We build main switchboards for hospitals and data centres and still buy in the incoming breaker, which sets our lead time. I want our own: a fixed four-pole air circuit breaker, 4000 A, 690 V, 50 Hz, full-size neutral, to IEC 60947-2 with 12 kV impulse. Our boards are rated 150 kA at 400 V and 100 kA for one second, so it has to match them. Plan on 1,000 a year at a works cost of about €4,000.

It's worked by hand through a closed door, maybe with the building dead. One person gets it ready in at most eight pulls of 150 N, and a timid hand mustn't close it more slowly. Someone will still haul on it with 250 N. Protection must run off the load current alone, and nothing leaning on the front may stop a trip. Front IP30, no hot gas towards the operator, and contacts we can inspect without unbolting the bars. At most 350 W lost on three loaded phases, 170 kg, and 1200 wide, 420 high and 460 deep to the bar ends at rest, in mm.

It has to drop into our existing boards. Rails: four M10 on 1050 x 125. Door cut-out: 310 wide, 349 high, centred, lower edge 25 above the rails. Each pole meets two 80 mm bars side by side above and two below; all bars are 126 between centres and the rows 130 apart. Bar ends follow DIN 43673: four 13.5 holes, 20 and 60 from the end, 40 across. The earth lug takes M8. We have sheet metal, machining, welding and a toolroom in house. Within an hour's drive there are moulders for plastics, thermosets and rubber, foundries, forges, stampers, sinterers, spring makers, platers, heat treaters and an electronics assembler.

# The design

**What 150 kA does inside the box**

The first peak is 2.2 × 150 = 330 kA. Three loads follow.

- Upper and lower terminals, 130 mm apart, repel with 2×10⁻⁷ × 330,000² / 0.13 = 168 kN/m. That is about 21 kN on the 127 mm of pad behind a pole.
- I allow 10 bar of arc gas. On two cells 104 wide and 284 high it parts a pole's case with 2 × 104 × 284 × 1 MPa = 59 kN.
- The contacts must stay pressed together while the current tries to blow them apart.

**Choices that set the layout**

| Question | Chosen | Rejected, and why |
|---|---|---|
| Contacts for 4000 A | Two 2000 A cells per pole, in line with the paired bars | One cell about 230 wide: the same wall would bend with over three times the stress of a 104 span |
| Closing | Spring charged by hand, then released | Direct handle: about 30 J in one 50° pull, 0.16 m of hand travel, takes 190 N, and speed depends on the operator. Electric closing needs a supply |
| Mechanism's place | In front of the middle poles | Beside them: 198 wide with the handle's slot and accessories, so 1274 overall. Below them: plates over 300 high break the height limit |
| Housing | Four equal pole cases, so a full-size neutral | One four-pole moulding: four times the press area, and a tool used 1,000 times a year instead of 4,000 |

The last choice is driven by cost. So is repeating one cell eight times.

**Carrying 2000 A per cell**

Pads are copper, 80 × 25.4, so 2000 / 2032 = 1 A/mm². Half as much thickness again would add about 25 kg and take my estimate of 153 kg past the mass limit. Square 25.4 strips join the paired pads so that the cells share current.

Eight main fingers, 7.94 thick, have 11.4 mm of copper left beside the pivot hole: 2000 / (8 × 7.94 × 11.4) = 2.8 A/mm². Their 75 mm² braids run at 3.3 A/mm². Each finger has its own 49 N spring.

Two longer fingers with tungsten-copper tips touch first and part last, with the mains 3 mm apart, so the arc spares the silver. The finger pin lies nearer the main tips than the heels. I estimate that the current loop then adds 210 N per tip at the peak, against 100 N of blow-off.

**Holding and cooling the arc**

The arc rises between two runners into twelve steel splitters per cell. Gas turns through two staggered rows of bars and leaves upward. Sliding shutters cover the holes where the links pass the front wall.

Each pole case is two SMC halves. Two M10 and eight M6 through bolts, tightened to 27 and 8 kN, clamp it with 118 kN. The gas and the two thrown carriers pull with about 75 kN. Glass-epoxy sleeves insulate these bolts across the joint. A GPO-3 board behind the poles ties the upper terminals to the lower ones.

**Charging, closing and tripping**

Each pull turns a 34-pitch ratchet by four teeth, 42.4°, and six pulls bring the cams to the latch. A second ratchet keeps the teeth gained by a short pull. The closing spring goes from 910 to 1900 N over 32.4 mm and stores 45 J. Contacts, opening springs and friction should need 27 to 32 J.

When ON frees the latch, levers throw a toggle over centre and the pole shaft closes all eight cells. The toggle's foot stands on a separate opening latch, so a trip drops it whatever the closing lever is doing. That latch rolls on its half-shaft with needle rollers and should need only 0.2 to 0.35 N m to release.

The trip actuator is a spring held back by a magnet, and a short pulse weakens the magnet. Its striker moves 5.5 mm before the reset button has to follow, so an object that only touches the button can't block a trip. About 5 N presses it in, and a finger or object that then holds it there against the striker's push can still block one. Each current sensor has a measuring coil and a supply winding, which powers the trip unit without a battery.

**Materials and processes at 1,000 a year**

| Pieces | Material, process | What it asks of the shape |
|---|---|---|
| Pole cases, carriers, chute lids | SMC, pressed | Draft, cored thick walls |
| Chute bodies, baffles | BMC, pressed | Grooves that draw upward |
| Frame | Galvanised sheet, laser-cut and bent | Flat blanks; no press tools to pay off |
| Pads, strips | Copper bar, sawn and machined, silvered | Stock sections |
| Fingers, splitters, runners | Copper or steel strip, blanked | Constant thickness; volume repays dies |
| Contact tips | AgNi or tungsten-copper, sintered | Simple pressed profiles |
| Cams, latches, levers, ratchets | 42CrMo4, cut and milled, hardened | Plate profiles |
| Camshaft, half-shafts | 31CrMoV9, turned, milled, nitrided | Ground camshaft journals |
| Pole shaft | 42CrMo4 bar with welded S355 cranks | Cranks located by a jig |
| Fascia, covers, trip unit case | PC V0, injection moulded | Draft, thin even walls |
| Handle grip | PA6-GF30 V0 over a steel arm | Steel carries the pull |

Bought parts include the needle bearings and rollers, sensors, braids, switches, counter, display, terminal strip, inserts and fasteners.

**Building it**

1. Braze tip and braid to each finger, then the braids to the lower pad. Add springs and carrier.
2. Close each pole case round its two cells and bolt it.
3. Build the mechanism between its two plates, with the pole shaft.
4. Stand the poles on the base. Add beam and mechanism, pin the links, then fit side plates, strap and lifting lugs.
5. Drop in the chutes. Fit sensors, strips and terminal board from behind.
6. Fit the trip unit and wiring, test, then fit covers and fascia.

**Against the brief**

| Target | Verdict |
|---|---|
| 150 kA at 400 V; 100 kA for 1 s | To be tested |
| 690 V, 12 kV impulse | To be tested; 46 mm between poles' terminals, but only about 14 mm to earth at the closest, with no margin, so that gap must be widened |
| Rest of IEC 60947-2 | Temperature rise and endurance to be tested |
| 350 W | To be tested; specified at 309 W; at an estimated 6 µΩ a pole, 3 × 4000² × 6 µΩ = 288 W |
| Eight pulls, 150 N | Six pulls; force to be tested, estimated at 100 N with friction |
| 250 N haul | To be tested; about 1.1 kN on the handle's stop |
| Closing independent of the hand | Met: the spring closes it |
| Protection from load current; trip not blocked from the front | Protection to be tested. Blocking missed: a finger or object that holds the reset button pressed in can stop a trip. The button must push the striker home through a catch that lets go once the magnet holds, so that the striker can fly past a held button |
| IP30 | Missed: under the end of the grip's tail, 17.6 − 8.8 = 8.8 mm is open above the fascia's floor, so a 2.5 mm ball can roll in. A rubber strip glued across the floor there, between the slot's two ribs, must leave only about 2 mm. Up to 2.0 mm is open beside the handle. If it leans over in its hub's play, 1.14 + 0.15 + 195 × 0.13 / 24.2 = 2.3 mm opens at its top. The fascia's upper screw holes let it sit another 0.4 mm aside, and 2.7 mm admits a 2.5 mm probe, so a lug must locate it on the mechanism. A slot 1 mm wider with square corners would leave 2.6 mm, and 3.5 mm at the corners. Aimed under the grip, a straight probe ends on the base's edge, but by then it is past the tail |
| No gas towards the operator | To be tested |
| Contacts inspected with bars on | Not shown: four screws free each chute, but it must rise 360 − 256 = 104 mm, to 481 mm above the rails. The buyer has yet to say whether the boards have that room |
| 1200 × 420 × 460 mm | Met at rest: 1076 × 377 × 401, or 409 deep with the reset button out; a full pull brings the handle to about 516 |
| 170 kg | Met on paper: specified at 140 kg; my estimate is 153 kg. Weigh the first |
| Rails, door, bars, earth | Met: 1050 × 125; boss 308 × 346.5 in the 310 × 349 cut-out; pads 126 apart, rows 130; DIN 43673 holes; M8 stud |
| €4,000 | Not costed, which must be done before release; repeated cells, common pole tools and laser-cut frame serve it |

**Weak spots still open**

- The charged closing spring bears 8 × 1900 × 40.5 / (π × 6.5³) = 713 MPa, and about 880 at the inside of the coil, against 855 allowed at rest. It must be preset and tried for relaxation.
- The lower M10 may see 31 kN, and class 8.8 has a proof load of only 33.7 kN. The M10 bolts are therefore class 10.9, with class 10 nuts: 58 mm² × 830 MPa gives a proof load of 48 kN. In the cases, 2.5 mm haunches fill the corners of the front and rear walls from about 134 mm up; below, they are still sharp. Round these corners in the press tools; the radii still have to be worked out, since the carriers run only 0.6 mm clear of the saddles. A first pole must be burst.
- The SMC round the chute inserts is only 2 mm thick. Pull-out at 2.6 kN is to be tested. The wall there must be thicker, which may cost the chutes some depth; the test must show how much.
- Blows on the closing stops are hand estimates. They must be worked out anew from the bushes' measured stiffness.

The model below still has the old reset button, lower case corners and insert walls, the loose fascia, and the gaps to earth and under the grip's tail. I won't release it until all six are put right.

design.py (build123d, millimetres) builds the pieces and their assembly, and ends with product, the parts list, where each made piece names the folder of its shop programs. Its other words: bodies: what moves as one, the first standing still; joins: how the copies of a body hold; joints: a tree, each at 0 in the pose drawn; stops: copies that meet at the end of a range; loops: pins that close a linkage; followers: pushed along until they touch; springs: their two ends; order: each copy with the way it comes from, and how far; show: about six seconds of the product at work; stands: false if it is held, hung or bolted down; mounted: what a wall, door or bench holds; slings: cloth or cord fast to two bodies; yearly: how many are made in a year; spec: the ratings, loads, sizes and flows of such a product; harnesses: wires and cables with their ends, holds and runs, cut to length. Part 1 of 5:

FILE: design.py
"""Fixed four-pole air circuit breaker, 4000 A, 690 V, charged by hand. 
y = 0 is the front of the pole cases. All hinges lie along x, and points of the linkage are (y, z). Rectangles are (left, right, bottom, top)."""
import math
from functools import cache

from build123d import *


def polar(radius, angle):
    return Vector(radius, 0).rotate(Axis.Z, angle)


def heading(way):
    return math.degrees(math.atan2(way.Y, way.X))


def turned(point, pivot, angle):
    return pivot + (point - pivot).rotate(Axis.Z, angle)


def meeting(a, from_a, b, from_b, hand):
    """The pin that joins two links; hand 1: to the left of the way from a to b."""
    apart = (b - a).length
    return a + polar(from_a, heading(b - a) + hand * math.degrees(math.acos((from_a**2 + apart**2 - from_b**2) / (2 * from_a * apart))))


def about(x, z, wide, high):
    return x - wide / 2, x + wide / 2, z - high / 2, z + high / 2


def grown(rect, by):
    return rect[0] - by, rect[1] + by, rect[2] - by, rect[3] + by


def slope(angle):
    return math.tan(math.radians(angle))


# ================================================================ Sizes
# ---- Stock and fits
THIN, SHEET, LINK_T, LEVER_T, CAM_T = 1.9, 3.04, 4.76, 6.35, 7.94
RUN, SNUG, PRESS, FLOAT = 0.06, 0.03, 0.03, 0.15  # off a running shaft; off a spigot or a needle bearing's journal; on a pressed seat; end play
DRAFT, DEEP_DRAFT, BREAK = 1, 0.6, 0.3
CLEAR = {3: 3.4, 4: 4.5, 5: 5.5, 6: 6.6, 8: 9, 10: 11}
PILOTS = {2.9: 2.3, 3.5: 2.8, 4.2: 3.3}  # for thread-forming screws
INSERTS = {5: (8, 14), 6: (10, 14), 8: (14, 23)}  # self-tapping, of steel: across, long
INSERT_PILOTS, CHIP_ROOM = {5: 7.2, 6: 9, 8: 12.7}, 3
CLINCH_HOLE, COVE, RELIEF = 8.7, 0.8, 0.5  # for a clinch nut M6; inside corners of mouldings; undercuts of quenched pins
WASHER_T, CONE_WASHER_T, THICK_WASHER_T = 1.6, 2.5, 4
SIDES, ZERO = (-1, 1), Vector(0, 0)

# ---- Frame
BOTTOM, TOP, FRAME_HALF = 6, 377, 504
REAR_Y = 134
BASE_Z, BASE_FLANGE_Z, BASE_GAP_HALF = 10, 42, 90
BASE_TOP = BASE_Z + SHEET
BASE_TAB_Y, BASE_SCREWS = (-24, 46), [(-9, 30), (31, 30)]
BEAM_Z, BEAM_TAB_Z, BEAM_SCREWS = 295, (324, 364), [(-20, 334), (-20, 354)]
STRAP_W, STRAP_STUD = 30, (115, 330)
FOOT_X, FOOT_HIGH, FOOT_Y = 538, 24, (-76, 130)
FOOT_STUDS = [(y, 15.5) for y in (-35, 30, 90)]
ANCHORS = [(525, -10), (525, 115)]  # M10 into the switchboard's rails, 1050 x 125
EARTH_STUD = (-22, 310)
LIFTING_Y, LIFTING_W, LIFTING_OFF, LIFTING_BENDS_Z, LIFTING_BEND_R = 95, 60, 16, (286, 312), 15  # the lugs stand over the centre of gravity
LIFTING_STUDS, LIFTING_EYE = [(LIFTING_Y, 190), (LIFTING_Y, 255)], about(LIFTING_Y, 342, 30, 28)

# ---- Pole cases
CELL_PITCH = 126
POLES_X = [2 * CELL_PITCH * (k - 1.5) for k in range(4)]
PAIR_X = [s * CELL_PITCH / 2 for s in SIDES]
CELLS_X = [pole + x for pole in POLES_X for x in PAIR_X]
CASE_HALF, CELL_HALF, PLINTH_HALF, CASE_Z, CASE_WALL = 125.8, 52, 57.5, (BASE_TOP, 360), 5
SPLIT_Y, FRONT_WALL_Y, REAR_WALL_Y, SENSOR_Y = 80, 12, 122, 112
RECESS, PLINTH_TOP, CELL_FLOOR_Z, SENSOR_ROOF_Z, REAR_STEP_Z, BOSS_D = Vector(66, 84), 67, 76, 128, 140, 16
RIB_X, HAUNCH, RIBS_Z = 47, 2.5, [(136, 172), (244, 256), (284, 314), (346, 362)]  # along both side walls of a cell
PANEL_X, PANEL_DEEP = (2.5, 44), 4  # between the outside ribs
FRONT_PANELS_Z, REAR_PANELS_Z = [(114, 135), (141, 160), (216, 238), (244, 266), (294, 312), (318, 336)], [(146, 173), (178, 205), (245, 273), (278, 305), (310, 336)]
CORE_W, CORES_Z = 9, [(82, 111), (116, 149), (176, 193), (198, 232), (237, 257), (262, 288), (293, 317), (342, 350)]  # in the wall between the cells
TONGUE_X, TONGUE_Z, TONGUE_T, TONGUE_HIGH, GROOVE_PLAY = 123, (70.75, 357), 2.5, 5, 0.2
# A fault of 150 kA parts the halves with 58 kN a pole (10 bar in the cells), and throws each carrier forward with 8 kN more.
# Two bolts M10 and eight M6 go right through, and are tightened to 27 and 8 kN each; two screws in inserts hold the plinth.
TIE_TOP, TIE_MIDDLE, TIE_FEET = (0, STRAP_STUD[1]), (0, 162.5), [(-100, 30), (100, 30)]
TIE_PLATES, TIE_PLATE, RIM_PAIR, RIM_SEAT_Y = [(s * 118, z) for s in SIDES for z in (157, 299)], (13, 27), 14, REAR_Y - 4.5
CENTRE_TIES, RIM_TIES = [TIE_MIDDLE, TIE_TOP], [(x, z + s * RIM_PAIR / 2) for x, z in TIE_PLATES for s in SIDES]
# A sleeve on each through bolt bridges the joint: 24 of creepage from the cell to the steel.
CENTRE_SLEEVE, RIM_SLEEVE, SLEEVE_WALL, SLEEVE_SEAT = (14.287, 14.5, 99.5), (9.525, 9.6, 93.2), 1.6, 20  # tube, its hole, length; how deep the rear case takes it
LINK_WINDOW, SADDLE_X, SADDLE_HIGH = (188, 22, 46), 51, 22  # the carrier runs 0.6 clear of each saddle
SHUTTER, SHUTTER_T, SHUTTER_SLOT = (36, 74), 2, (5.6, 20.3)
SHUTTER_LIPS_Z, LIP_X, LIP_HIGH, LIP_T, LIP_PLAY = (174, 202), (15, 22), 10, 2.5, 0.4
BUFFER, BUFFER_RIM = (26, 49, 201, 225), (2.5, 4)
BUFFER_FOOT = Vector(FRONT_WALL_Y, sum(BUFFER[2:]) / 2)

# ---- Current path
PAD_W, PAD_T, PAD_HEAD_W, PAD_END_Y, LOWER_Z, UPPER_Z = 80, 25.4, 92, 261, 95, 225
BAR_HOLE, BAR_HOLES = 13.5, [(s * 20, PAD_END_Y - back) for s in SIDES for back in (20, 60)]  # bar end 80, DIN 43673
STRIP_Y, STRIP_SCREWS_X, STRIPS_Z = REAR_Y + PAD_T / 2, (-22, 22), [z + PAD_T for z in (LOWER_Z, UPPER_Z)]
BRACE, BRACE_Y, BRACE_T, BRACE_PLAY, BRACE_CORNER_D = (-503, 503, 52, 268), REAR_Y + PAD_T, 15.88, 0.3, 7
BRACE_VENT, BRACE_VENT_R = (165, 80, 30), 10
CONTACT_Y, FIXED_TIP_T, MOVING_TIP_T, TIP_HIGH, LOWER_NOSE_Y = 103, 3, 3.5, 14, 73
# The arcing tips stand 7.5 above the mains, on a block of their own; the fixed one overlaps its fingers by 2 a side, and they float 1.6 at most.
ARCING_Z, ARCING_TIP, ARCING_BLOCK = 249, (20, 15), (12.7, 19.05)
BLOCK_Y, BLOCK_Z = CONTACT_Y + FIXED_TIP_T + ARCING_BLOCK[0] / 2, UPPER_Z + PAD_T / 2
FINGER_PITCH = 8.1
FINGERS_X = [FINGER_PITCH * (k - 4.5) for k in range(10)]
MAIN_X, ARCING_X = FINGERS_X[:4] + FINGERS_X[6:], FINGERS_X[4:6]
PAD_STEP = Vector(101, LOWER_Z + PAD_T / 2 - 15)  # the braids stand on it
BRAID_Y, BRAID_R, BRAID_W, BRAID_END = (83, 89.5), 20, 7.4, (12, 4)  # the middles of foot and head; a pressed end's face and height
PLIES, PLY_T, PLY_PITCH = 8, 2.3, 2.45
# The finger pin lies nearer the main tips than the heels: at the peak of 330 kA the current loop presses each tip on with 210 N, against 100 N that blow it off.
PIVOT, FINGER_PIN, LINK_PIN = Vector(SPLIT_Y, 120), Vector(89, 192), Vector(52, 190)
FINGER_PIN_D, FINGER_EYE, FINGER_PIN_LONG = 10, 10.1, 100  # the cell's walls keep it in both cheeks
PIVOT_PIN_D, PIVOT_PIN_LONG, PIVOT_ROD = 8, 14, 7.938
CARRIER_Y, FINGER_SEAT_Y, NOTCH_Y, CARRIER_Z, CHEEK_X = 62, 69, 87, (110, 236), (40.7, 50)
CHEEK_WAIST_Z = (130, 184)  # here the cheeks pass the ribs of the lower bolts
HEEL_Z, HEEL_STOP, CARRIER_BAND = 152, Vector(78, 155), Vector(75, 208)
MAIN_WIPE, ARCING_WIPE = 5.4, 7.6  # degrees; 3.1 and 7.5 at the tips, so the mains are 3 apart when the arcing tips make and break

# ---- Arc chutes
CHUTE, CHUTE_ROOM, CHUTE_Z = (-45.5, 45.5, 12.5, 121.5), (-37, 37, 17, 117), (256, CASE_Z[1])
SPLITTER_HALF, SPLITTER_Z = 39.4, (262, 337)
GROOVES_Y = [24 + 7 * k for k in range(13)]  # the front runner, then twelve splitters
BAFFLE_HIGH, BAR_HIGH, BAR_PITCH, BAR_LONG = CHUTE_Z[1] - SPLITTER_Z[1], 10, 12, 65
LID_T, LID_FLANGE, PLENUM = 9, 8, (-34, 34, 21, 113)
PLENUM_HIGH, LID_SLOTS = TOP - CHUTE_Z[1] - LID_T, [about(s * 18, 42 + 8.5 * k, 30, 4.5) for s in SIDES for k in range(9)]
LID_LIP, LID_LIP_T, LID_LIP_HIGH = (-53, 53, FRONT_WALL_Y / 2, (REAR_WALL_Y + REAR_Y) / 2), 4.2, 5  # its middle line
CHUTE_SCREWS = [(s * 30, y) for y in LID_LIP[2:] for s in SIDES]  # 10 bar in the cell pull on each with 2.6 kN
CHUTE_LID_SCREWS = [(s * 41.2, y) for s in SIDES for y in (17.5, 116.5)]
RUNNER_W, RUNNER_FOOT, RUNNER_TOP, RUNNER_SCREWS = 40, BLOCK_Z + ARCING_BLOCK[1], 328, [(-11, 111), (11, 111)]
RUNNER_NOTCH = about(0, CHUTE[3], RUNNER_W + 4, 14)
SENSOR, SENSOR_T, SENSOR_SCREWS, SENSOR_LEAD_Z = (-52, 52, 50, 121), 19, [(-42, 57), (42, 57)], 57

# ---- Pole shaft
SHAFT, SHAFT_D, SHAFT_X, SHAFT_TURN, HUB_R = Vector(-52, 215), 25.4, (-460, 513), 46, 20
PIN_D, EYE_R, POLE_CRANK, POLE_LINK = 10, 10, 42, 65.1
CRANK_PIN = meeting(SHAFT, POLE_CRANK, LINK_PIN, POLE_LINK, -1)
OPEN_LINK_PIN = meeting(PIVOT, (LINK_PIN - PIVOT).length, turned(CRANK_PIN, SHAFT, -SHAFT_TURN), POLE_LINK, -1)
CARRIER_TURN, BUFFER_TURN = heading(OPEN_LINK_PIN - PIVOT) - heading(LINK_PIN - PIVOT), 3  # the shaft can squeeze the buffers for so many degrees
LINK_FALL = -slope(heading(LINK_PIN - CRANK_PIN))
SHUTTER_Z = CRANK_PIN.Y - (FRONT_WALL_Y + SHUTTER_T / 2 - CRANK_PIN.X) * LINK_FALL
CRANK_TAIL, TAIL_R = SHAFT + polar(30, 110), 6
BEARING_W, BEARING_SCREW_Z, BEARING_HALF, CAP_R, CAP_EAR, SHAFT_FLOAT = 18, 30, 39, 24, 13, 0.4
LINK_X = CAM_T / 2 + FLOAT
SHORT_GRIP = 2 * (LINK_X + LINK_T + FLOAT)
SPRING_CRANK_X, SPRING_STUD, OPENING_SPRING_X, NECK_HALF, CRANK_STUD_D = 30, SHAFT + polar(32, 185), 19.5, 1.6, 6
STUD_HEAD_D, NECK_DEEP = 10, 1.5

# ---- Mechanism
PLATE_X, PLATE_REAR_Y, PLATE_NOSE_Y, PLATE_TOP, FLANGE_X = 44, 63, -136, 342, 72
PLATE_OUT = PLATE_X + SHEET
FLANGE_SCREW_X, FLANGE_SCREWS_Y, FLANGE_STUD_Z = 62, (-20, 45), 312
AXLE, CAMSHAFT, AXLE_D, SPIGOT_D, SLEEVE_D, BUSH_D, PILLAR_D = Vector(-90, 119), Vector(-50, 86), 16, 12, 22, 25, 12.7
JOURNAL_D, STUD_D, TIE_D, SHANK_HOLE, RUN_OUT = 8, 4, 8, 6.1, 2
# Both closing stops are a steel tube on two rubber bushes. They give 1.3 with 14 kN, and share the 14 to 18 J that a closing has to spare.
STOP_D, STOP_BORE, STOP_AXLE_D, STOP_SEAT, STOP_BUSH_LONG, STOP_SQUEEZE = 27, 17.5, 14, (22, 30), 26, 0.2
AXLE_R, STOP_R, HUB_BORE = (AXLE_D - RUN) / 2, (STOP_D - RUN) / 2, AXLE_D + 0.1  # pressing and zinc close a hub by up to 0.08
CAM_BEARING, HALF_SHAFT_BEARING = (AXLE_D, 22, 12), (JOURNAL_D, 12, 8)  # needle bearings HK1612 and HK0808: bore, outside, width
CAM_BUSH_BORE, SHAFT_BUSH_BORE = CAM_BEARING[1] - 0.02, HALF_SHAFT_BEARING[1] - 0.015  # N6
LEVER_X, CAM_X, LEVER_TURN, LATCH_TURN = 17, 25, 26, 27
LONG_GRIP = 2 * (LEVER_X + LEVER_T + FLOAT)
RACE_D, ROLLER_D, ROLLER_W, THRUST_D = PIN_D - SNUG, 19, 9.8, 24  # track roller RSTO6
RACE_LONG = ROLLER_W + 2 * FLOAT
CAM_ROLLER, THRUST_PIN, LEVER_TIE = AXLE + polar(50, -8), AXLE + polar(72, 270 - LEVER_TURN / 2), AXLE + polar(36, 270 - LEVER_TURN / 2)
ROLLER_SCREW, PAWL_SCREW, INTERLOCK_SCREW = (8, 10.5, 14.287), (6, 12.5, 11.112), (6, 11.5, 11.112)  # thread, shank, hexagon
# The toggle stands 2.7 past centre, against its stop. As the latch falls, the stop tips it over, clear of the discharged drive lever.
TOGGLE_FOOT, TOGGLE_HEAD, LOWER_LINK, UPPER_LINK, LEVER_FACE = AXLE + polar(50, 28), SHAFT + polar(30, 15), 34, 49.65, 55
KNEE = meeting(TOGGLE_FOOT, LOWER_LINK, TOGGLE_HEAD, UPPER_LINK, -1)
TOGGLE_STOP = turned(TOGGLE_FOOT + Vector(24, -EYE_R - STOP_R), TOGGLE_FOOT, heading(KNEE - TOGGLE_FOOT))
STOP_LUG, LUG_R = SHAFT + polar(38, 150), 8
OPEN_STOP = turned(STOP_LUG + polar(LUG_R + AXLE_R, 85), SHAFT, -SHAFT_TURN - BUFFER_TURN)
LEVER_STOP, KNEE_CLEAR, SPRING_PILLAR = Vector(-121.5, 70), 0.9, Vector(-72, 330)
# The cam lifts from 15 degrees to its crest, runs on to the latch by itself, and lets the rollers fall at its edge.
# It then flies on through its dwell for 40 ms, while the breaker closes in 30.
CAM_RISE, CAM_CREST, CAM_LATCHED, CAM_EDGE, CAM_FALL = 15, 245, 254, 260, 0.3
CAM_DWELL = (CAM_RISE - 15, CAM_EDGE - 350)
CAM_SEAT, CAM_FLATS, COLLAR_D, CAM_STUD_D, SEAT_LONG, FLAT_LONG = 20, 17, 26, 8, 8.5, 10
LATCHED_STUD = CAMSHAFT + polar(25, 175)
CAM_STUD = turned(LATCHED_STUD, CAMSHAFT, -CAM_LATCHED)
CLOSING_LATCH_X, LATCH_STOP, LATCH_SLACK = -CAM_X - CAM_T - 0.5 - LINK_T, AXLE + polar(24, 60), 2  # unloaded, it rests so many degrees clear of its half-shaft
OPENING_STUD, LATCH_STUD, LATCH_ANCHOR, ANCHOR_ROD_D, ANCHOR_NECK_D = AXLE + Vector(-19, 12), AXLE + Vector(-22, 8), Vector(-131, 89), 7.94, 6
SPRING_Z, SEAT_BORE, SEAT_D, GUIDE_W, CLOSING_SPRING_LONG = 48, 25, 48, 23.5, 125
SEAT_Y = THRUST_PIN.X + THRUST_D / 2
SHOULDER_OF_GUIDE_Y = SEAT_Y + 2 * LINK_T + CLOSING_SPRING_LONG
REAR_AXLE, GUIDE_PILLAR = Vector(52, SPRING_Z), Vector(52, 70)
AXLES, STOP_AXLES, PILLARS = [AXLE, REAR_AXLE, OPEN_STOP], [TOGGLE_STOP, LEVER_STOP], [GUIDE_PILLAR, SPRING_PILLAR]
# Handle and ratchets: six strokes of 100 N charge the spring, and the pawl then idles on a land. A short stroke keeps every tooth that it has gained.
HANDLE_TURN, HANDLE_X, GRIP_W, GRIP_Y, GRIP_TOP, GRIP_BEND, GRIP_WALL = 50, -69, 23, (-138, -108), 280.5, (62, 99), 2.5
GRIP_TAIL_R, GRIP_TAIL_Y = 68.5, -54
GRIP_PINS = [Vector(-121, 165), Vector(-121, 255)]
ARM_X = HANDLE_X - LINK_T / 2
HANDLE_POST, POST_BODY, POST_FLANGE, POST_D, POST_HEAD = CAMSHAFT + polar(45, 105), 15, (24, 4), 10, 13
STROKES, TEETH, STROKE_TEETH, SPARE_TEETH = 6, 34, 4, 8  # the spare ones pick up a cam that has stopped short
TOOTH, TOOTH_TIP, TOOTH_ROOT, ROOT_R, FIRST_TOOTH, RATCHET_FLATS = 360 / TEETH, 26, 23, 0.85, 238, 13
DRIVE_RATCHET_X, HOLD_RATCHET_X = ARM_X - FLOAT - LEVER_T, PLATE_OUT + FLOAT
FLAG_CAM_X = HOLD_RATCHET_X + LEVER_T
CAMSHAFT_X = (DRIVE_RATCHET_X + 0.2, FLAG_CAM_X + SHEET - 0.2)
PAWL_LONG, PAWL_TIP_R, PAWL_RAKE, PAWL_STUD, PAWL_ANCHOR = 23.7, 0.9, 16, Vector(14, 0), Vector(15, 32)
DRIVE_PAWL, HOLD_PAWL = (CAMSHAFT + polar(39, FIRST_TOOTH - 37.5 - lost) for lost in (8, 4))  # each drops in with 1.5 to spare
HANDLE_STUD, HANDLE_ANCHOR = CAMSHAFT + polar(30, 15), Vector(-6, 38)
# Half-shafts: the closing latch leans on the release shaft, which lets go at 9 degrees. Buttons and actuator turn them by 18.
TRIP_SHAFT, RELEASE_SHAFT, HALF_SHAFT_D, HALF_SHAFT_DIP, HALF_SHAFT_TURN = Vector(-105, 205), Vector(-105, 153), 12, 16, 20
LATCH_BITE, LATCH_BACK = 0.9, ((7, 0.5, 6), (13, 1.6, 2))  # the back's bends: from the corner, under it, radius
PADDLE_FLAT, PADDLE_W, LOWER_TAB, UPPER_TAB, PADDLE_HOOK, HOOK_HOLE = 4, 14, (-19, -11), (13, 22), (33.5, -15), 3.2
SHAFT_BUSH_D, SHAFT_BUSH_X = 15, PLATE_X - 2.5
PLATE_FRONT_Y = TRIP_SHAFT.X - PADDLE_FLAT
# The opening latch rolls on the trip shaft's collar with 1.2 kN, and with 2.6 kN in a fault of 150 kA (4.6 kN at its peak): 0.2 to 0.35 N m turn it away.
TRIP_COLLAR_D, TRIP_COLLAR_X, TRIP_FLAT, TRIP_TOUCH, TRIP_BITE = 25, 22, 7, 245, 4.5
TRIP_FLAT_WAY = TRIP_TOUCH + TRIP_BITE + math.degrees(math.acos(2 * TRIP_FLAT / TRIP_COLLAR_D))
RELEASE_FLAT_WAY = heading(AXLE - RELEASE_SHAFT) + HALF_SHAFT_DIP
LATCH_ROLLER, SMALL_CLIP = (7, 16, 7.8), (5, 11, 0.7)  # track roller RSTO5 and clip DIN 6799 5: bore, outside, width
LATCH_PIN, LATCH_RACE_D, LATCH_GRIP = TRIP_SHAFT + polar((TRIP_COLLAR_D + LATCH_ROLLER[1]) / 2, TRIP_TOUCH), LATCH_ROLLER[0] - 0.01, 2 * (LINK_X + LATCH_ROLLER[2] + FLOAT)
TRIP_NOTCH, RELEASE_NOTCH = (-16, 16), (CLOSING_LATCH_X - 1.5, CLOSING_LATCH_X + LINK_T + 1.5)
INTERLOCK, INTERLOCK_X, INTERLOCK_TURN, INTERLOCK_STUD = Vector(-60, 171), PLATE_X - FLOAT - SHEET, 7, Vector(-70, 190)
INTERLOCK_STOP, RETURN_ANCHOR = INTERLOCK + Vector(18, 6), Vector(-66, 138)
READY_X, READY_STUD = INTERLOCK_X - FLOAT - SHEET, INTERLOCK - Vector(12, -1)
READY_ANCHOR = READY_STUD + polar((PAWL_ANCHOR - PAWL_STUD).length, 293)
LIFTER_X, LIFTER_WAY, LIFTER_D, LIFTER_LONG = READY_X + 1.1, -28, 3, 20  # the pin in the trip shaft that holds the ready lever up

# ---- Covers
COVER_Y, SHOULDER_Y, FACE_Y, SKIRT_Y, COVER_EDGE_Y, WALL, RIM_WALL = -80, -124, -140, -46, -70, 3, 2.7
NARROW_X, WIDE_X, FASCIA_HALF = (159.2, 302), (302.6, 507), 158.8
NARROW_SCREWS_X, WIDE_SCREWS_X, COVER_ROWS = (202.5, 292), (345.5, 497.5), (31.5, 307)
SINK, SINK_D = 3.5, 9.5
SHORT_PILLAR, COVER_PILLAR, LONG_PILLAR, PILLAR_THREAD = 15, 70, 110, 12
BASE_FRONT_Y = SHORT_PILLAR - COVER_PILLAR - SHEET
BOSS_HALF, BOSS_Z, WAIST_Z, WAIST_HALF, FACET_FOOT, FACET_HEAD, FACET_DEEP = 154, (26, 372.5), 289.5, 104, 42, 366, 9
LOWER_SCREWS, SEAL_SCREWS = ([(s * 146.5, z) for s in SIDES] for z in (33, COVER_ROWS[1]))
TOP_SCREWS, SEAL_SCREW_Y, TOP_SCREW_Y = [(-56, 365), (130.5, 365)], -130.5, -137.4
SEAL_EYES, SEAMS_X = [(s * 146.5, 331) for s in SIDES], (-138, -90, 138)
SLOT, SLOT_DEEP, SLOT_WALL, CHEEKS_Z = (-81.5, -56.5, 40, 282), 18, 2.5, 66
BAND, BAND_DEEP, BAND_BEVEL, FINGER_DEEP = (-97, 100, 253, 282), 4, 5, 14
BUTTON_X, OFF_Z, ON_Z, BUTTON_W, BUTTON_H, BUTTON_Y = 31, 229, 177, 31, 33.5, -139
BUTTON_SKIRT, BUTTON_TRAVEL, BUTTON_WALL, STEM_D, STEM_CORE, STEM_HOLE, STEM_GAP = 7, 7.3, 2, 6, 3.8, 6.4, 0.8
POCKET_Y = BUTTON_Y + BUTTON_SKIRT + BUTTON_TRAVEL
RESET_X, RESET_Z, RESET_W, RESET_H = 84.5, 169, 30.5, 16.5
WINDOW_Z, COUNTER_X, PLUG_X, PLUG_D = 267, 84, -46, 14
FLAG_WINDOW, COUNTER_WINDOW, SPRING_WINDOW = about(BUTTON_X, WINDOW_Z, 31, 14), about(COUNTER_X, WINDOW_Z, 29, 14), about(BUTTON_X, AXLE.Y, 31, 13.5)
PANE, PANE_T, BAND_BACK_Y = (35, 18), 1, FACE_Y + BAND_DEEP + WALL
PANES = [(BUTTON_X, BAND_BACK_Y, WINDOW_Z), (COUNTER_X, BAND_BACK_Y, WINDOW_Z), (BUTTON_X, FACE_Y + WALL, AXLE.Y)]
COUNTER_FIELD, RESET_FIELD, FIELD_DEEP = about(COUNTER_X, WINDOW_Z + 0.5, 31, 18), about(0, 1.5, 24, 11), 0.5
KNOCK_OUTS = [about(x, OFF_Z, 31, 33.5) for x in (RESET_X, 127)]

# ---- Flags, counter, switches and trip actuator
FLAG, FLAG_R, FLAG_WEB, KNURL_D = Vector(-110, 269), 22, 2.5, 9
FLAG_ARC, SPRING_FLAG_ARC = (131, 207), (149, 191)  # each has two fields, one for either state
FLAG_PIN = FLAG + polar(35, -20)
FLAG_LINK_X = SPRING_CRANK_X + LINK_T + FLOAT
FLAG_X = FLAG_LINK_X + SHEET + 0.3
FLAG_SPAN = (15.2, 47.5)
# The spring flag's nose rides on a disc on the camshaft. It drops into the notch only once the cams are over their crest, and run on to the latch by themselves.
SPRING_FLAG_R, SPRING_FLAG_TURN, SPRING_FLAG_X, FLAG_PIVOT = 45.5, 20, FLAG_CAM_X + SHEET, (6, 12, 12.7)
FLAG_HUB_D, FLAG_HUB_LONG = 15, SPRING_FLAG_X - PLATE_OUT - WASHER_T - FLOAT
FLAG_CAM_R, FLAG_DROP, FLAG_NOTCH, NOSE_R, NOSE_WAY = 30, CAM_CREST + 4, 37, 1.5, 170
FLAG_NOSE, FLAG_STUD = CAMSHAFT + polar(FLAG_CAM_R + NOSE_R, NOSE_WAY), AXLE - Vector(18, 0)
FLAG_ANCHOR = FLAG_STUD + polar((PAWL_ANCHOR - PAWL_STUD).length, 277)
BRACKET_Y, BRACKET_Z, BRACKET_X, BRACKET_STUDS = -98, (128, 285), 116, [(-80, 133), (-80, 274)]
COUNTER, COUNTER_Y, COUNTER_SCREWS = (64, 104, 255, 283), -132.5, [(70, FLAG.Y), (98, FLAG.Y)]
# The magnet's flux returns through pole ring, bracket and yoke. It holds the plunger with 45 N, and with 10 N while the coil opposes it.
PLUNGER_D, PLUNGER_TRAVEL, MAGNET_D, MAGNET_T, POLE_RING_LONG = 15, 9, 12, 1, 15
BOBBIN_D, BOBBIN_LONG, BOBBIN_FLANGE, BOBBIN_TUBE_D, COIL_D, YOKE_W = 30, 26, 1.25, 17.8, 29, 22
BOBBIN_SEAT, BOBBIN_PLAY = (BOBBIN_TUBE_D + 0.1, 2), 0.5  # in the pole ring: across, deep; clear of the yoke
YOKE_DEEP, YOKE_SCREWS = POLE_RING_LONG + BOBBIN_LONG + BOBBIN_PLAY, [(RESET_X + s * 25, RESET_Z) for s in SIDES]
RING_PINS = [(RESET_X, RESET_Z + s * 11.5) for s in SIDES]
ROD_D, ROD_SUNK, ROD_CLIP = 5, 8, (4, 9, 0.7)  # clip DIN 6799 4: groove, outside, thickness
ROD_SEAT, ROD_GUIDE = ROD_D - PRESS, ROD_D + 0.4
RESET_FLANGE_Y, RESET_FLANGE_Z, RESET_WING, RESET_BOSS_Y = (PLATE_FRONT_Y + 0.6, PLATE_FRONT_Y + 3.3), (-26, 10.5), (-24, 0, -4, 10.5), -122
RESET_PLAY, RESET_BACK_Y, RESET_GUIDE, RESET_POST_D, RESET_POSTS = 5.5, -118.3, 7, 4, [(s * 9, 0) for s in SIDES]
RESET_LEG, RESET_LEG_DEEP = (((-14.5, -7.5), 2), ((-20.5, -34), 1.5)), 8
SWITCH, SWITCH_W, SWITCH_SCREWS, SWITCH_TRAVEL, SWITCH_SPARE, SWITCH_PLUNGER = (-30, -4, 229, 265), 27, [(-22, 257), (-9, 239)], 4, 2, (7, 16)
SWITCH_TIP = turned(CRANK_TAIL, SHAFT, -SHAFT_TURN) + Vector(TAIL_R - SWITCH_TRAVEL, 0)
SIGNAL_SWITCH, SIGNAL_Z, SIGNAL_SCREWS = about(RESET_X, 142, 28, 18), 146, [(RESET_X + s * 9, 137) for s in SIDES]
TERMINALS, TERMINAL_Z, TERMINAL_PITCH, TERMINAL_LUG, TERMINAL_STUDS = (-125, 125, -45, -SHEET), 352, 10, 5.5, [(-60, 345), (60, 345)]
TERMINAL_Y, MOUNT_HIGH = -30, 5

# ---- Trip unit
UNIT, UNIT_WALL, LID_Y, BOARD_Y, BOARD_T, UNIT_BACK = (-137, 137, 295, 369), 2, -132, -128.5, 1.6, -SHEET - LONG_PILLAR
UNIT_SCREWS, LID_SCREWS = [(s * x, z) for s in SIDES for x, z in ((119, 305), (98, 336))], [(-72, 342), (82, 322)]
UNIT_PORTS, TAIL_SOCKET, TAIL_SLOT, TAIL_SLOT_W = [(-80, 355), (-20, 340), (20, 340), (80, 355)], (0, 325), (0, 308.5), 20
SENSOR_PLUGS = {0: (1, 2, 3, 4), 3: (8, 7, 6, 5)}  # the cells on each port
UNIT_COVER, UNIT_COVER_WALL = (WAIST_Z + 0.4, BOSS_Z[1], FACET_HEAD), 2
BEZEL, BEZEL_NOTCH, SCREEN, SCREEN_T = (-50.5, 65, 301.5, 368.5), (51, 320), (-48, 39.5, 304, 359), 4
STATUS_LAMPS = [(57.5, 364.5), (57.5, 356.5), (57.5, 348), (-98, 364.5)]
SIGNAL_LAMPS = [(-109.5, 309 + 6 * k) for k in range(8)]
TEST_KEY, INFO_KEY, KEY_D, SERVICE_PORT, PIPE_D = (57.5, 330), (-72, 320.5), 8.5, (57.5, 310.5), 3
PIPE_FOOT_D, PIPE_FOOT, LAMP_ROOM_D, LAMP_ROOM = 4.8, 2.4, 2.8, 1.1
PIPE_SEAT_Y = BOARD_Y - PIPE_FOOT - 0.1


# ================================================================ Sketches and features
def front(y=0):
    """Sketches on it are (x, z), and rise toward the operator."""
    return Plane.XZ.offset(-y)


def side(x=0):
    return Plane.YZ.offset(x)


def level(z=0):
    return Plane.XY.offset(z)


def xyz(point, x=0):
    return [x, *tuple(point)[:2]]


def rects(plane, *spans, r=0):
    with BuildSketch(plane) as sketch:
        for left, right, bottom, top in spans:
            with Locations(((left + right) / 2, (bottom + top) / 2)):
                RectangleRounded(abs(right - left), abs(top - bottom), r) if r else Rectangle(abs(right - left), abs(top - bottom))
    return sketch.sketch


def discs(plane, d, *centres):
    with BuildSketch(plane) as sketch:
        with Locations(*(centres or [ZERO])):
            Circle(d / 2)
    return sketch.sketch


def hexagon(plane, across):
    with BuildSketch(plane) as sketch:
        RegularPolygon(across / 2, 6, major_radius=False)
    return sketch.sketch


def flatted(plane, d, across):
    with BuildSketch(plane) as sketch:
        Circle(d / 2)
        Rectangle(d + 1, across, mode=Mode.INTERSECT)
    return sketch.sketch


def outline(plane, *corners):
    """A polygon; a third number rounds that corner."""
    corners = [Vector(corner) for corner in corners]
    points = [Vector(corner.X, corner.Y) for corner in corners]
    anticlockwise = sum(a.cross(b).Z for a, b in zip(points, points[1:] + points[:1])) > 0
    with BuildSketch(plane) as sketch:
        Polygon(*(points if anticlockwise else points[::-1]), align=None)
        for point, corner in zip(points, corners):
            if corner.Z:
                fillet(sketch.vertices().sort_by_distance(point)[0], corner.Z)
    return sketch.sketch


def belt(plane, *wheels):
    """The outline that runs anticlockwise round these (centre, radius); a negative radius is a hollow, 0 a corner."""
    wheels, runs = [(Vector(centre), r) for centre, r in wheels], []
    for (a, ra), (b, rb) in zip(wheels, wheels[1:] + wheels[:1]):
        out = heading(b - a) - math.degrees(math.acos((ra - rb) / (b - a).length))
        runs.append((a + polar(ra, out), b + polar(rb, out)))
    with BuildSketch(plane) as sketch:
        with BuildLine():
            for (start, end), (onward, _) in zip(runs, runs[1:] + runs[:1]):
                Line(start, end)
                if (onward - end).length > 1e-6:
                    TangentArc(end, onward, tangent=(end - start).normalized())
        make_face()
    return sketch.sketch


def sector(plane, inner, outer, start, end):
    with BuildSketch(plane) as sketch:
        Polygon(ZERO, *(polar(2 * outer, start + (end - start) * k / 3) for k in range(4)), align=None)
        Circle(outer, mode=Mode.INTERSECT)
        Circle(inner, mode=Mode.SUBTRACT)
    return sketch.sketch


def folded(plane, t, *points, r=None):
    """The section of sheet that lies to the left of this line, bent at that radius, or at one thickness."""
    points, r = [Vector(point) for point in points], r or t
    ways = [(b - a).normalized() for a, b in zip(points, points[1:])]
    near, far = [], []
    for point, before, after in zip(points, ways[:1] + ways, ways + ways[-1:]):
        turn, across = before.cross(after).Z, (before + after).rotate(Axis.Z, 90) * t / (1 + before.dot(after))
        radii = (0, 0) if abs(turn) < 1e-6 else (r + t, r) if turn > 0 else (r, r + t)
        near.append(point + Vector(0, 0, radii[0]))
        far.append(point + across + Vector(0, 0, radii[1]))
    return outline(plane, *near, *far[::-1])


def drafted(sketch, amount, angle=DRAFT, mode=Mode.ADD):
    """An extrusion that narrows as it goes."""
    extrude([face if amount > 0 else -face for face in sketch.faces()], abs(amount), taper=angle, mode=mode)


def pocket(sketch, amount, angle=DRAFT):
    drafted(sketch, amount, angle, Mode.SUBTRACT)


def cut(sketch, amount):
    extrude(sketch, amount, mode=Mode.SUBTRACT)


def pierce(sketch):
    extrude(sketch, 2 * FOOT_X, both=True, mode=Mode.SUBTRACT)


def cove(part, floor_y, r=COVE):
    """Rounds the corners between a moulding's floor and all that stands on it."""
    fillet(part.faces().filter_by(Plane.XZ).filter_by_position(Axis.Y, floor_y - 0.01, floor_y + 0.01).edges(), r)


def relieve(head_x, d, way):
    """The round undercut beneath a head; the shank runs that way from it."""
    revolve(discs(level(), 2 * RELIEF, (head_x + way * RELIEF, d / 2)), Axis.X, mode=Mode.SUBTRACT)


def lathe(start, *steps, bore=0, axis=Axis.X):
    """Round work from start along the axis, by steps of (diameter, where it ends); both ends are chamfered."""
    points = [(at, d / 2) for (d, end), begin in zip(steps, [start, *(end for _, end in steps)]) for at in (begin, end)]
    (a, ra), (b, rb), r = points[0], points[-1], bore / 2
    inside = [(b, r + BREAK), (b - BREAK, r), (a + BREAK, r), (a, r + BREAK)] if bore else [(b, 0), (a, 0)]
    plane = Plane(ZERO, x_dir=axis.direction, z_dir=(1, 0, 0) if axis.direction.Z else (0, 0, 1))
    revolve(outline(plane, (a, ra - BREAK), (a + BREAK, ra), *points[1:-1], (b - BREAK, rb), (b, rb - BREAK), *inside), axis)


def round_piece(start, *steps, bore=0, axis=Axis.X):
    with BuildPart() as part:
        lathe(start, *steps, bore=bore, axis=axis)
    return part.part


def flat_piece(shape, thick, *holes):
    """Plate of that outline, from x = 0; holes are (diameter, centre, centre, ...)."""
    with BuildPart() as part:
        extrude(shape, thick)
        for d, *centres in holes:
            pierce(discs(side(), d, *centres))
    return part.part


def other_hand(piece):
    with BuildPart() as part:
        mirror(piece, Plane.YZ)
    return part.part


# ================================================================ Frame
def side_plate(hole_d, hole):
    edge, step, rear = COVER_EDGE_Y + 0.5, SKIRT_Y + 0.5, FOOT_Y[1]
    shape = outline(side(), (edge, BASE_Z, 2), (step, BASE_Z), (step, BOTTOM), (rear, BOTTOM, 4), (rear, TOP, 8), (step, TOP), (step, TOP - 4), (edge, TOP - 4, 2))
    with BuildPart() as part:
        extrude(shape, SHEET)
        pierce(discs(side(), CLEAR[6], *BASE_SCREWS, *BEAM_SCREWS))
        pierce(discs(side(), 6, *FOOT_STUDS, STRAP_STUD, *LIFTING_STUDS))
        pierce(discs(side(), hole_d, hole))
    return part.part


def make_side_plate():
    """The pole shaft stands through it, to work an interlock with another breaker."""
    return side_plate(SHAFT_D + 2, SHAFT)


def make_left_side_plate():
    return side_plate(8, EARTH_STUD)


def make_lifting_lug():
    """Joggled, so that a hook or shackle passes behind its eye. A sling at 60 degrees bends it with 115 MPa, and its long tail spares the studs.
    About the middle of its width"""
    (low, high), tail = LIFTING_BENDS_Z, LIFTING_STUDS[0][1] - 15
    with BuildPart() as part:
        extrude(folded(front(), LEVER_T, (LIFTING_OFF, TOP - 5), (LIFTING_OFF, high), (0, low), (0, tail), r=LIFTING_BEND_R), LIFTING_W / 2, both=True)
        pierce(discs(side(), CLEAR[6], *[(y - LIFTING_Y, z) for y, z in LIFTING_STUDS]))
        pierce(Pos(0, -LIFTING_Y) * rects(side(), LIFTING_EYE, r=12))
    return part.part


def make_foot():
    heel = FRAME_HALF + SHEET
    with BuildPart() as part:
        extrude(folded(front(FOOT_Y[1]), SHEET, (heel, FOOT_HIGH), (heel, 0), (FOOT_X, 0)), FOOT_Y[1] - FOOT_Y[0])
        pierce(discs(side(), CLEAR[6], *FOOT_STUDS))
        pierce(discs(level(), CLEAR[10], *ANCHORS))
    return part.part


def make_left_foot():
    return other_hand(make_foot())


def make_base():
    """A channel; its front flange is open where the mechanism goes in."""
    end, root, back = FRAME_HALF - 0.5, FRAME_HALF - 9, REAR_Y + SHEET
    with BuildPart() as part:
        extrude(folded(side(), SHEET, (BASE_FRONT_Y, BASE_FLANGE_Z), (BASE_FRONT_Y, BASE_Z), (back, BASE_Z), (back, BASE_FLANGE_Z)), end)
        pierce(rects(level(), (-5, BASE_GAP_HALF, COVER_Y, SKIRT_Y), (root, FOOT_X, BASE_TAB_Y[0] - 4, BASE_TAB_Y[1] + 4), r=1.5))
        extrude(folded(front(BASE_TAB_Y[1]), SHEET, (root, BASE_Z), (FRAME_HALF, BASE_Z), (FRAME_HALF, BASE_FLANGE_Z)), BASE_TAB_Y[1] - BASE_TAB_Y[0])
        pierce(discs(side(), CLINCH_HOLE, *BASE_SCREWS))
        pierce(discs(level(), CLINCH_HOLE, *[(FLANGE_SCREW_X, y) for y in FLANGE_SCREWS_Y]))
        cut(discs(front(BASE_FRONT_Y), 4, LOWER_SCREWS[1], *[(x, COVER_ROWS[0]) for x in NARROW_SCREWS_X + WIDE_SCREWS_X]), -SHEET)
        cut(discs(front(back), CLEAR[6], *[(pole + x, z) for pole in POLES_X[2:] for x, z in TIE_FEET]), SHEET)
        mirror(about=Plane.YZ)
    return part.part


def make_front_beam():
    """An angle across the pole cases; its flange roofs the front compartment beside the terminal strip."""
    end, root = FRAME_HALF - 0.5, FRAME_HALF - 9
    with BuildPart() as part:
        extrude(folded(side(), SHEET, (0, BEAM_Z), (0, TOP), (SKIRT_Y + 0.5, TOP)), end)
        pierce(rects(front(), (-5, TERMINALS[1] + 1, TOP - 9, TOP + 5), (root, FOOT_X, BEAM_TAB_Z[0] - 4, BEAM_TAB_Z[1] + 3.5), r=1.5))
        extrude(folded(level(BEAM_TAB_Z[0]), SHEET, (FRAME_HALF, -31), (FRAME_HALF, 0), (root, 0)), BEAM_TAB_Z[1] - BEAM_TAB_Z[0])
        pierce(discs(side(), CLINCH_HOLE, *BEAM_SCREWS))
        pierce(discs(front(), 6, (FLANGE_SCREW_X, FLANGE_STUD_Z)))
        pierce(discs(front(), 4, SEAL_SCREWS[1], *UNIT_SCREWS[2:], TERMINAL_STUDS[1], *[(x, COVER_ROWS[1]) for x in NARROW_SCREWS_X + WIDE_SCREWS_X]))
        pierce(discs(front(), CLEAR[10], *[(x, TIE_TOP[1]) for x in POLES_X[2:]]))
        mirror(about=Plane.YZ)
    return part.part


def make_rear_strap():
    """Its forked ends slide on to the side plates' studs."""
    out, back, tip = FRAME_HALF + 2 * SHEET, REAR_Y + SHEET, STRAP_STUD[0] - 11
    with BuildPart() as part:
        extrude(folded(level(), SHEET, (out, tip), (out, back), (-out, back), (-out, tip)), STRAP_W / 2, both=True)
        pierce(belt(side(), ((tip - 1, 0), CLEAR[6] / 2), ((STRAP_STUD[0], 0), CLEAR[6] / 2)))
        pierce(discs(front(), CLEAR[10], *[(x, 0) for x in POLES_X]))
    return part.part


# ================================================================ Poles
def cell_rooms(half, bottom, top):
    return [(x - half, x + half, bottom, top) for x in PAIR_X]


def in_both_cells(places):
    return [(cell + x, other) for cell in PAIR_X for x, other in places]


# The cells' side profiles
FRONT_CELL = [(SPLIT_Y, 0), (RECESS.X + CASE_WALL, 0), (RECESS.X + CASE_WALL, RECESS.Y + CASE_WALL, 2), (FRONT_WALL_Y, RECESS.Y + CASE_WALL + 1, 2),
              (FRONT_WALL_Y, TOP), (SPLIT_Y, TOP)]
REAR_CELL = [(SPLIT_Y, 0), (SENSOR_Y - CASE_WALL, 0), (SENSOR_Y - CASE_WALL, REAR_STEP_Z, 2), (REAR_WALL_Y, REAR_STEP_Z + 1, 2), (REAR_WALL_Y, TOP), (SPLIT_Y, TOP)]
# The inserts that reach into the wall between the cells: thread, heights
FRONT_INSERTS, REAR_INSERTS = (8, [SHAFT.Y + s * BEARING_SCREW_Z for s in SIDES]), (6, STRIPS_Z[1:])


def cell_hollows(outer_y, profile, inserts):
    """The two cells, and the cores in the wall between them; those in line with an insert stop short of it."""
    joint, deep, (d, heights) = front(SPLIT_Y), SPLIT_Y - outer_y, inserts
    cores = [(-CORE_W / 2, CORE_W / 2, *span) for span in CORES_Z]
    short = [core for core in cores if any(core[2] < z < core[3] for z in heights)]
    with BuildPart() as part:
        drafted(rects(joint, *cell_rooms(CELL_HALF, CELL_FLOOR_Z, TOP + 5), *[core for core in cores if core not in short], r=3), deep, DEEP_DRAFT)
        drafted(rects(joint, *short, r=3), deep - math.copysign(INSERTS[d][1] + CHIP_ROOM + 9, deep), DEEP_DRAFT)
        extrude(outline(side(), *profile), CASE_HALF, both=True, mode=Mode.INTERSECT)
    return part.part


def lid_lips(play=0):
    """Round a cell, on the line of the lid's screws, which stand in its gaps."""
    seat, half = level(CASE_Z[1]), LID_LIP_T / 2 + play
    gaps = rects(seat, *[about(x, y, 14 - 2 * play, 3 * half) for x, y in CHUTE_SCREWS])
    return rects(seat, grown(LID_LIP, half), r=4 + half) - rects(seat, grown(LID_LIP, -half), r=4 - half) - gaps


def lid_grooves():
    with BuildPart() as part:
        for x in PAIR_X:
            drafted(Pos(x, 0) * lid_lips(GROOVE_PLAY), -LID_LIP_HIGH - GROOVE_PLAY)
    return part.part


def case_half(outer_y, profile, inserts):
    """The block from the joint to outer_y, less its two cells. Saddles trap the carriers' pivot pins, ribs stiffen the side walls and carry the bolts,
    and the top is flat, with a groove for each lid."""
    joint, outer, deep = front(SPLIT_Y), front(outer_y), SPLIT_Y - outer_y
    lean = abs(deep) * slope(DEEP_DRAFT)
    saddle = (SADDLE_X - lean, CELL_HALF + 2, PIVOT.Y - SADDLE_HIGH / 2, PIVOT.Y + SADDLE_HIGH / 2)
    ribs = [grown((RIB_X, CELL_HALF + 1, *span), lean) for span in RIBS_Z]
    haunches = [grown(rect, HAUNCH) for rect in ((CELL_HALF, CELL_HALF + 2.5, RIBS_Z[0][1] - 10, CASE_Z[1] - 10), *((RIB_X, CELL_HALF + 2.5, *span) for span in RIBS_Z))]
    with BuildPart() as part:
        drafted(rects(joint, (-CASE_HALF, CASE_HALF, CASE_Z[0], CASE_Z[1] + 8), r=2), deep, DEEP_DRAFT)
        add(cell_hollows(outer_y, profile, inserts), mode=Mode.SUBTRACT)
        drafted(rects(outer, *beside_links(saddle, *ribs)), -deep, DEEP_DRAFT)
        drafted(rects(outer, grown(about(*TIE_TOP, CELL_PITCH - 2 * RIB_X - 4, 20), lean), r=2), -deep, DEEP_DRAFT)
        for haunch in haunches:
            drafted(rects(front(profile[-2][0]), *beside_links(haunch)), -math.copysign(HAUNCH, deep), 45)
        split(bisect_by=level(CASE_Z[1]), keep=Keep.BOTTOM)
        add(lid_grooves(), mode=Mode.SUBTRACT)
        for x in PAIR_X:
            extrude(discs(side(x), PIVOT_PIN_D + 0.2, PIVOT), CHEEK_X[0] + PIVOT_PIN_LONG + 1, both=True, mode=Mode.SUBTRACT)
    return part.part


def tongues(play=0):
    """Up both outer walls, from bolts to bolts, and along the floor: they lock the walls together and keep arc gas in.
    Their grooves are longer downward, since the front case comes in along the sloping links."""
    ends = [TONGUE_Z[0], *(z + s * RIM_PAIR for _, z in TIE_PLATES[:2] for s in SIDES), TONGUE_Z[1]]
    runs = [(x, x + TONGUE_T, low, high) for x in (-TONGUE_X, TONGUE_X - TONGUE_T) for low, high in zip(ends[::2], ends[1::2])]
    runs.append((-TONGUE_X, TONGUE_X, TONGUE_Z[0], TONGUE_Z[0] + TONGUE_T))
    return rects(front(SPLIT_Y), *[grown((left, right, low - 5 * play, high), play) for left, right, low, high in runs])


def rim_seats(plane):
    """Notches in the case's edges, for the tie plates in front and the bolts' heads behind."""
    return rects(plane, *[grown(about(x + math.copysign(3, x), z, TIE_PLATE[0] + 6, TIE_PLATE[1]), 0.3) for x, z in TIE_PLATES], r=2)


def panels(plane, rows):
    return rects(plane, *beside_links(*[(*PANEL_X, *row) for row in rows]), r=3)


def plinth_rooms():
    return rects(front(SPLIT_Y), *cell_rooms(PLINTH_HALF, CASE_Z[0] + CASE_WALL, PLINTH_TOP), r=3)


def insert_seats(plane, d, way, *centres):
    cut(discs(plane, INSERT_PILOTS[d], *centres), way * (INSERTS[d][1] + CHIP_ROOM))


def beside_links(*spans):
    """These rectangles on both sides of each cell's middle."""
    return [(x + s * left, x + s * right, low, high) for x in PAIR_X for s in SIDES for left, right, low, high in spans]


def lip_cores():
    """They reach through the front wall and form the undersides of the shutter's lips; the shutter covers their holes."""
    with BuildPart() as part:
        spans = [(LIP_X[0] - 1, SHUTTER[0] / 2 + LIP_PLAY, z - LIP_HIGH / 2 - 1, z + LIP_HIGH / 2 + 1) for z in SHUTTER_LIPS_Z]
        drafted(rects(front(), *beside_links(*spans)), -FRONT_WALL_Y - SHUTTER_T - LIP_PLAY)
    return part.part

def make_front_case():
    wall_y, inside, bearing = RECESS.X + CASE_WALL, front(FRONT_WALL_Y), [(0, z) for z in FRONT_INSERTS[1]]
    rim, rim_high = BUFFER_RIM
    with BuildPart() as part:
        add(case_half(0, FRONT_CELL, FRONT_INSERTS))
        pocket(rects(front(), (-2 * CASE_HALF, 2 * CASE_HALF, 0, RECESS.Y)), -RECESS.X, DEEP_DRAFT)
        pocket(plinth_rooms(), SPLIT_Y - wall_y)
        drafted(discs(front(wall_y), BOSS_D + 2, *TIE_FEET), wall_y - SPLIT_Y)
        pocket(tongues(GROOVE_PLAY), TONGUE_HIGH + GROOVE_PLAY)
        pocket(panels(front(), FRONT_PANELS_Z), -PANEL_DEEP, 3)
        pocket(rim_seats(front()), -LEVER_T)
        pocket(rects(front(), *[about(x, *LINK_WINDOW) for x in PAIR_X], r=3), -FRONT_WALL_Y)
        drafted(rects(inside, *beside_links(*[(*LIP_X, z - LIP_HIGH / 2, z + LIP_HIGH / 2) for z in SHUTTER_LIPS_Z])), -SHUTTER_T - LIP_PLAY - LIP_T)
        add(lip_cores(), mode=Mode.SUBTRACT)
        drafted(rects(inside, *beside_links(grown((BUFFER[0], CELL_HALF, *BUFFER[2:]), rim)), r=2), -rim_high)
        pocket(rects(inside.offset(-rim_high), *beside_links(grown(BUFFER, 0.3))), rim_high)
        pocket(discs(front(RECESS.X), 12, *in_both_cells([(0, SENSOR_LEAD_Z)])), -CASE_WALL)
        insert_seats(front(), 8, -1, *bearing)
        insert_seats(front(SPLIT_Y), 6, 1, *TIE_FEET)
        pierce(discs(front(), CENTRE_SLEEVE[1], *CENTRE_TIES))
        pierce(discs(front(), RIM_SLEEVE[1], *RIM_TIES))
        insert_seats(level(CASE_Z[1]), 5, -1, *in_both_cells(CHUTE_SCREWS[:2]))
    return part.part


def make_rear_case():
    """Ribbed against the arc's pressure; the sensors lie in the hollow behind its lower wall."""
    wall_y, back, hollow = SENSOR_Y - CASE_WALL, front(REAR_Y), front(SENSOR_Y)
    strips = [(0, z) for z in STRIPS_Z]
    with BuildPart() as part:
        add(case_half(REAR_Y, REAR_CELL, REAR_INSERTS))
        pocket(plinth_rooms(), SPLIT_Y - wall_y)
        pocket(rects(back, (CASE_WALL - CASE_HALF, CASE_HALF - CASE_WALL, CASE_Z[0] + CASE_WALL, SENSOR_ROOF_Z), r=3), REAR_Y - SENSOR_Y)
        pocket(panels(back, REAR_PANELS_Z), PANEL_DEEP, 3)
        pocket(rim_seats(back), REAR_Y - RIM_SEAT_Y)
        drafted(rects(hollow, (-2.5, 2.5, CASE_Z[0] + 2, REAR_STEP_Z - 2)), SENSOR_Y - REAR_Y)
        drafted(discs(hollow, BOSS_D + 0.5, *TIE_FEET), SENSOR_Y - REAR_Y)
        drafted(discs(hollow, BOSS_D + 4, strips[0]), SENSOR_Y - REAR_Y)
        drafted(discs(front(wall_y), BOSS_D + 1, *TIE_FEET), wall_y - SPLIT_Y)
        drafted(discs(front(wall_y), 10, *in_both_cells(SENSOR_SCREWS)), 12)
        drafted(tongues(), TONGUE_HIGH)
        pocket(rects(back, *[about(x, UPPER_Z, PAD_W + 0.6, PAD_T + 0.5) for x in PAIR_X]), REAR_Y - REAR_WALL_Y, DEEP_DRAFT)
        pocket(rects(hollow, *[about(x, LOWER_Z, PAD_W + 0.5, PAD_T + 0.4) for x in PAIR_X]), CASE_WALL, DEEP_DRAFT)
        pocket(discs(hollow, 12, *in_both_cells([(0, SENSOR_LEAD_Z)])), CASE_WALL)
        pocket(discs(back, CLEAR[6] + 1, *TIE_FEET), REAR_Y - SPLIT_Y, DEEP_DRAFT)
        for d, (_, hole, _), ties in ((10, CENTRE_SLEEVE, CENTRE_TIES), (6, RIM_SLEEVE, RIM_TIES)):
            pocket(discs(back, CLEAR[d] + 0.7, *ties), REAR_Y - SPLIT_Y, DEEP_DRAFT)
            pocket(discs(front(SPLIT_Y), hole + 0.5, *ties), -SLEEVE_SEAT, DEEP_DRAFT)
        pierce(outline(side(), (REAR_Y - SHEET, CASE_Z[0]), (REAR_Y, CASE_Z[0]), (REAR_Y, CASE_Z[0] + SHEET)))
        cut(discs(hollow, PILOTS[4.2], *in_both_cells(SENSOR_SCREWS)), 14)
        insert_seats(back, 6, 1, *strips)
        insert_seats(level(CASE_Z[1]), 5, -1, *in_both_cells(CHUTE_SCREWS[2:]))
    return part.part


def make_tie_plate():
    """The nut of two rim bolts."""
    with BuildPart() as part:
        extrude(rects(front(), about(0, 0, *TIE_PLATE), r=2), -LEVER_T)
        pierce(discs(front(), 6, *[(0, s * RIM_PAIR / 2) for s in SIDES]))
    return part.part


def bolt_sleeve(sizes):
    d, _, long = sizes
    return ring(d - 2 * SLEEVE_WALL, d, long)


def pad(nose_y, wall_y):
    """Its ears bear on the inside of the rear wall."""
    half, ear = PAD_W / 2, PAD_HEAD_W / 2
    nose = [(ear, nose_y, 2)] if wall_y - nose_y < 20 else [(half, nose_y, 2), (half, wall_y - 16, 10), (ear, wall_y - 8, 2)]
    right = [*nose, (ear, wall_y, 0.5), (half - 5, wall_y, 5.2), (half - 5, wall_y + 10, 5.2), (half, wall_y + 15), (half, PAD_END_Y, 3)]
    with BuildPart() as part:
        extrude(outline(level(), *right, *[(-x, *rest) for x, *rest in right[::-1]]), PAD_T / 2, both=True)
        pierce(discs(level(), BAR_HOLE, *BAR_HOLES))
        pierce(discs(level(), 10, *[(x, STRIP_Y) for x in STRIP_SCREWS_X]))
    return part.part


def make_upper_pad():
    with BuildPart() as part:
        add(pad(CONTACT_Y + FIXED_TIP_T, REAR_WALL_Y))
        cut(discs(level(PAD_T / 2), 5, *RUNNER_SCREWS), -10)
    return part.part


def make_lower_pad():
    with BuildPart() as part:
        add(pad(LOWER_NOSE_Y, SENSOR_Y - CASE_WALL))
        pierce(rects(side(), (0, PAD_STEP.X, PAD_STEP.Y - LOWER_Z, PAD_T)))
    return part.part
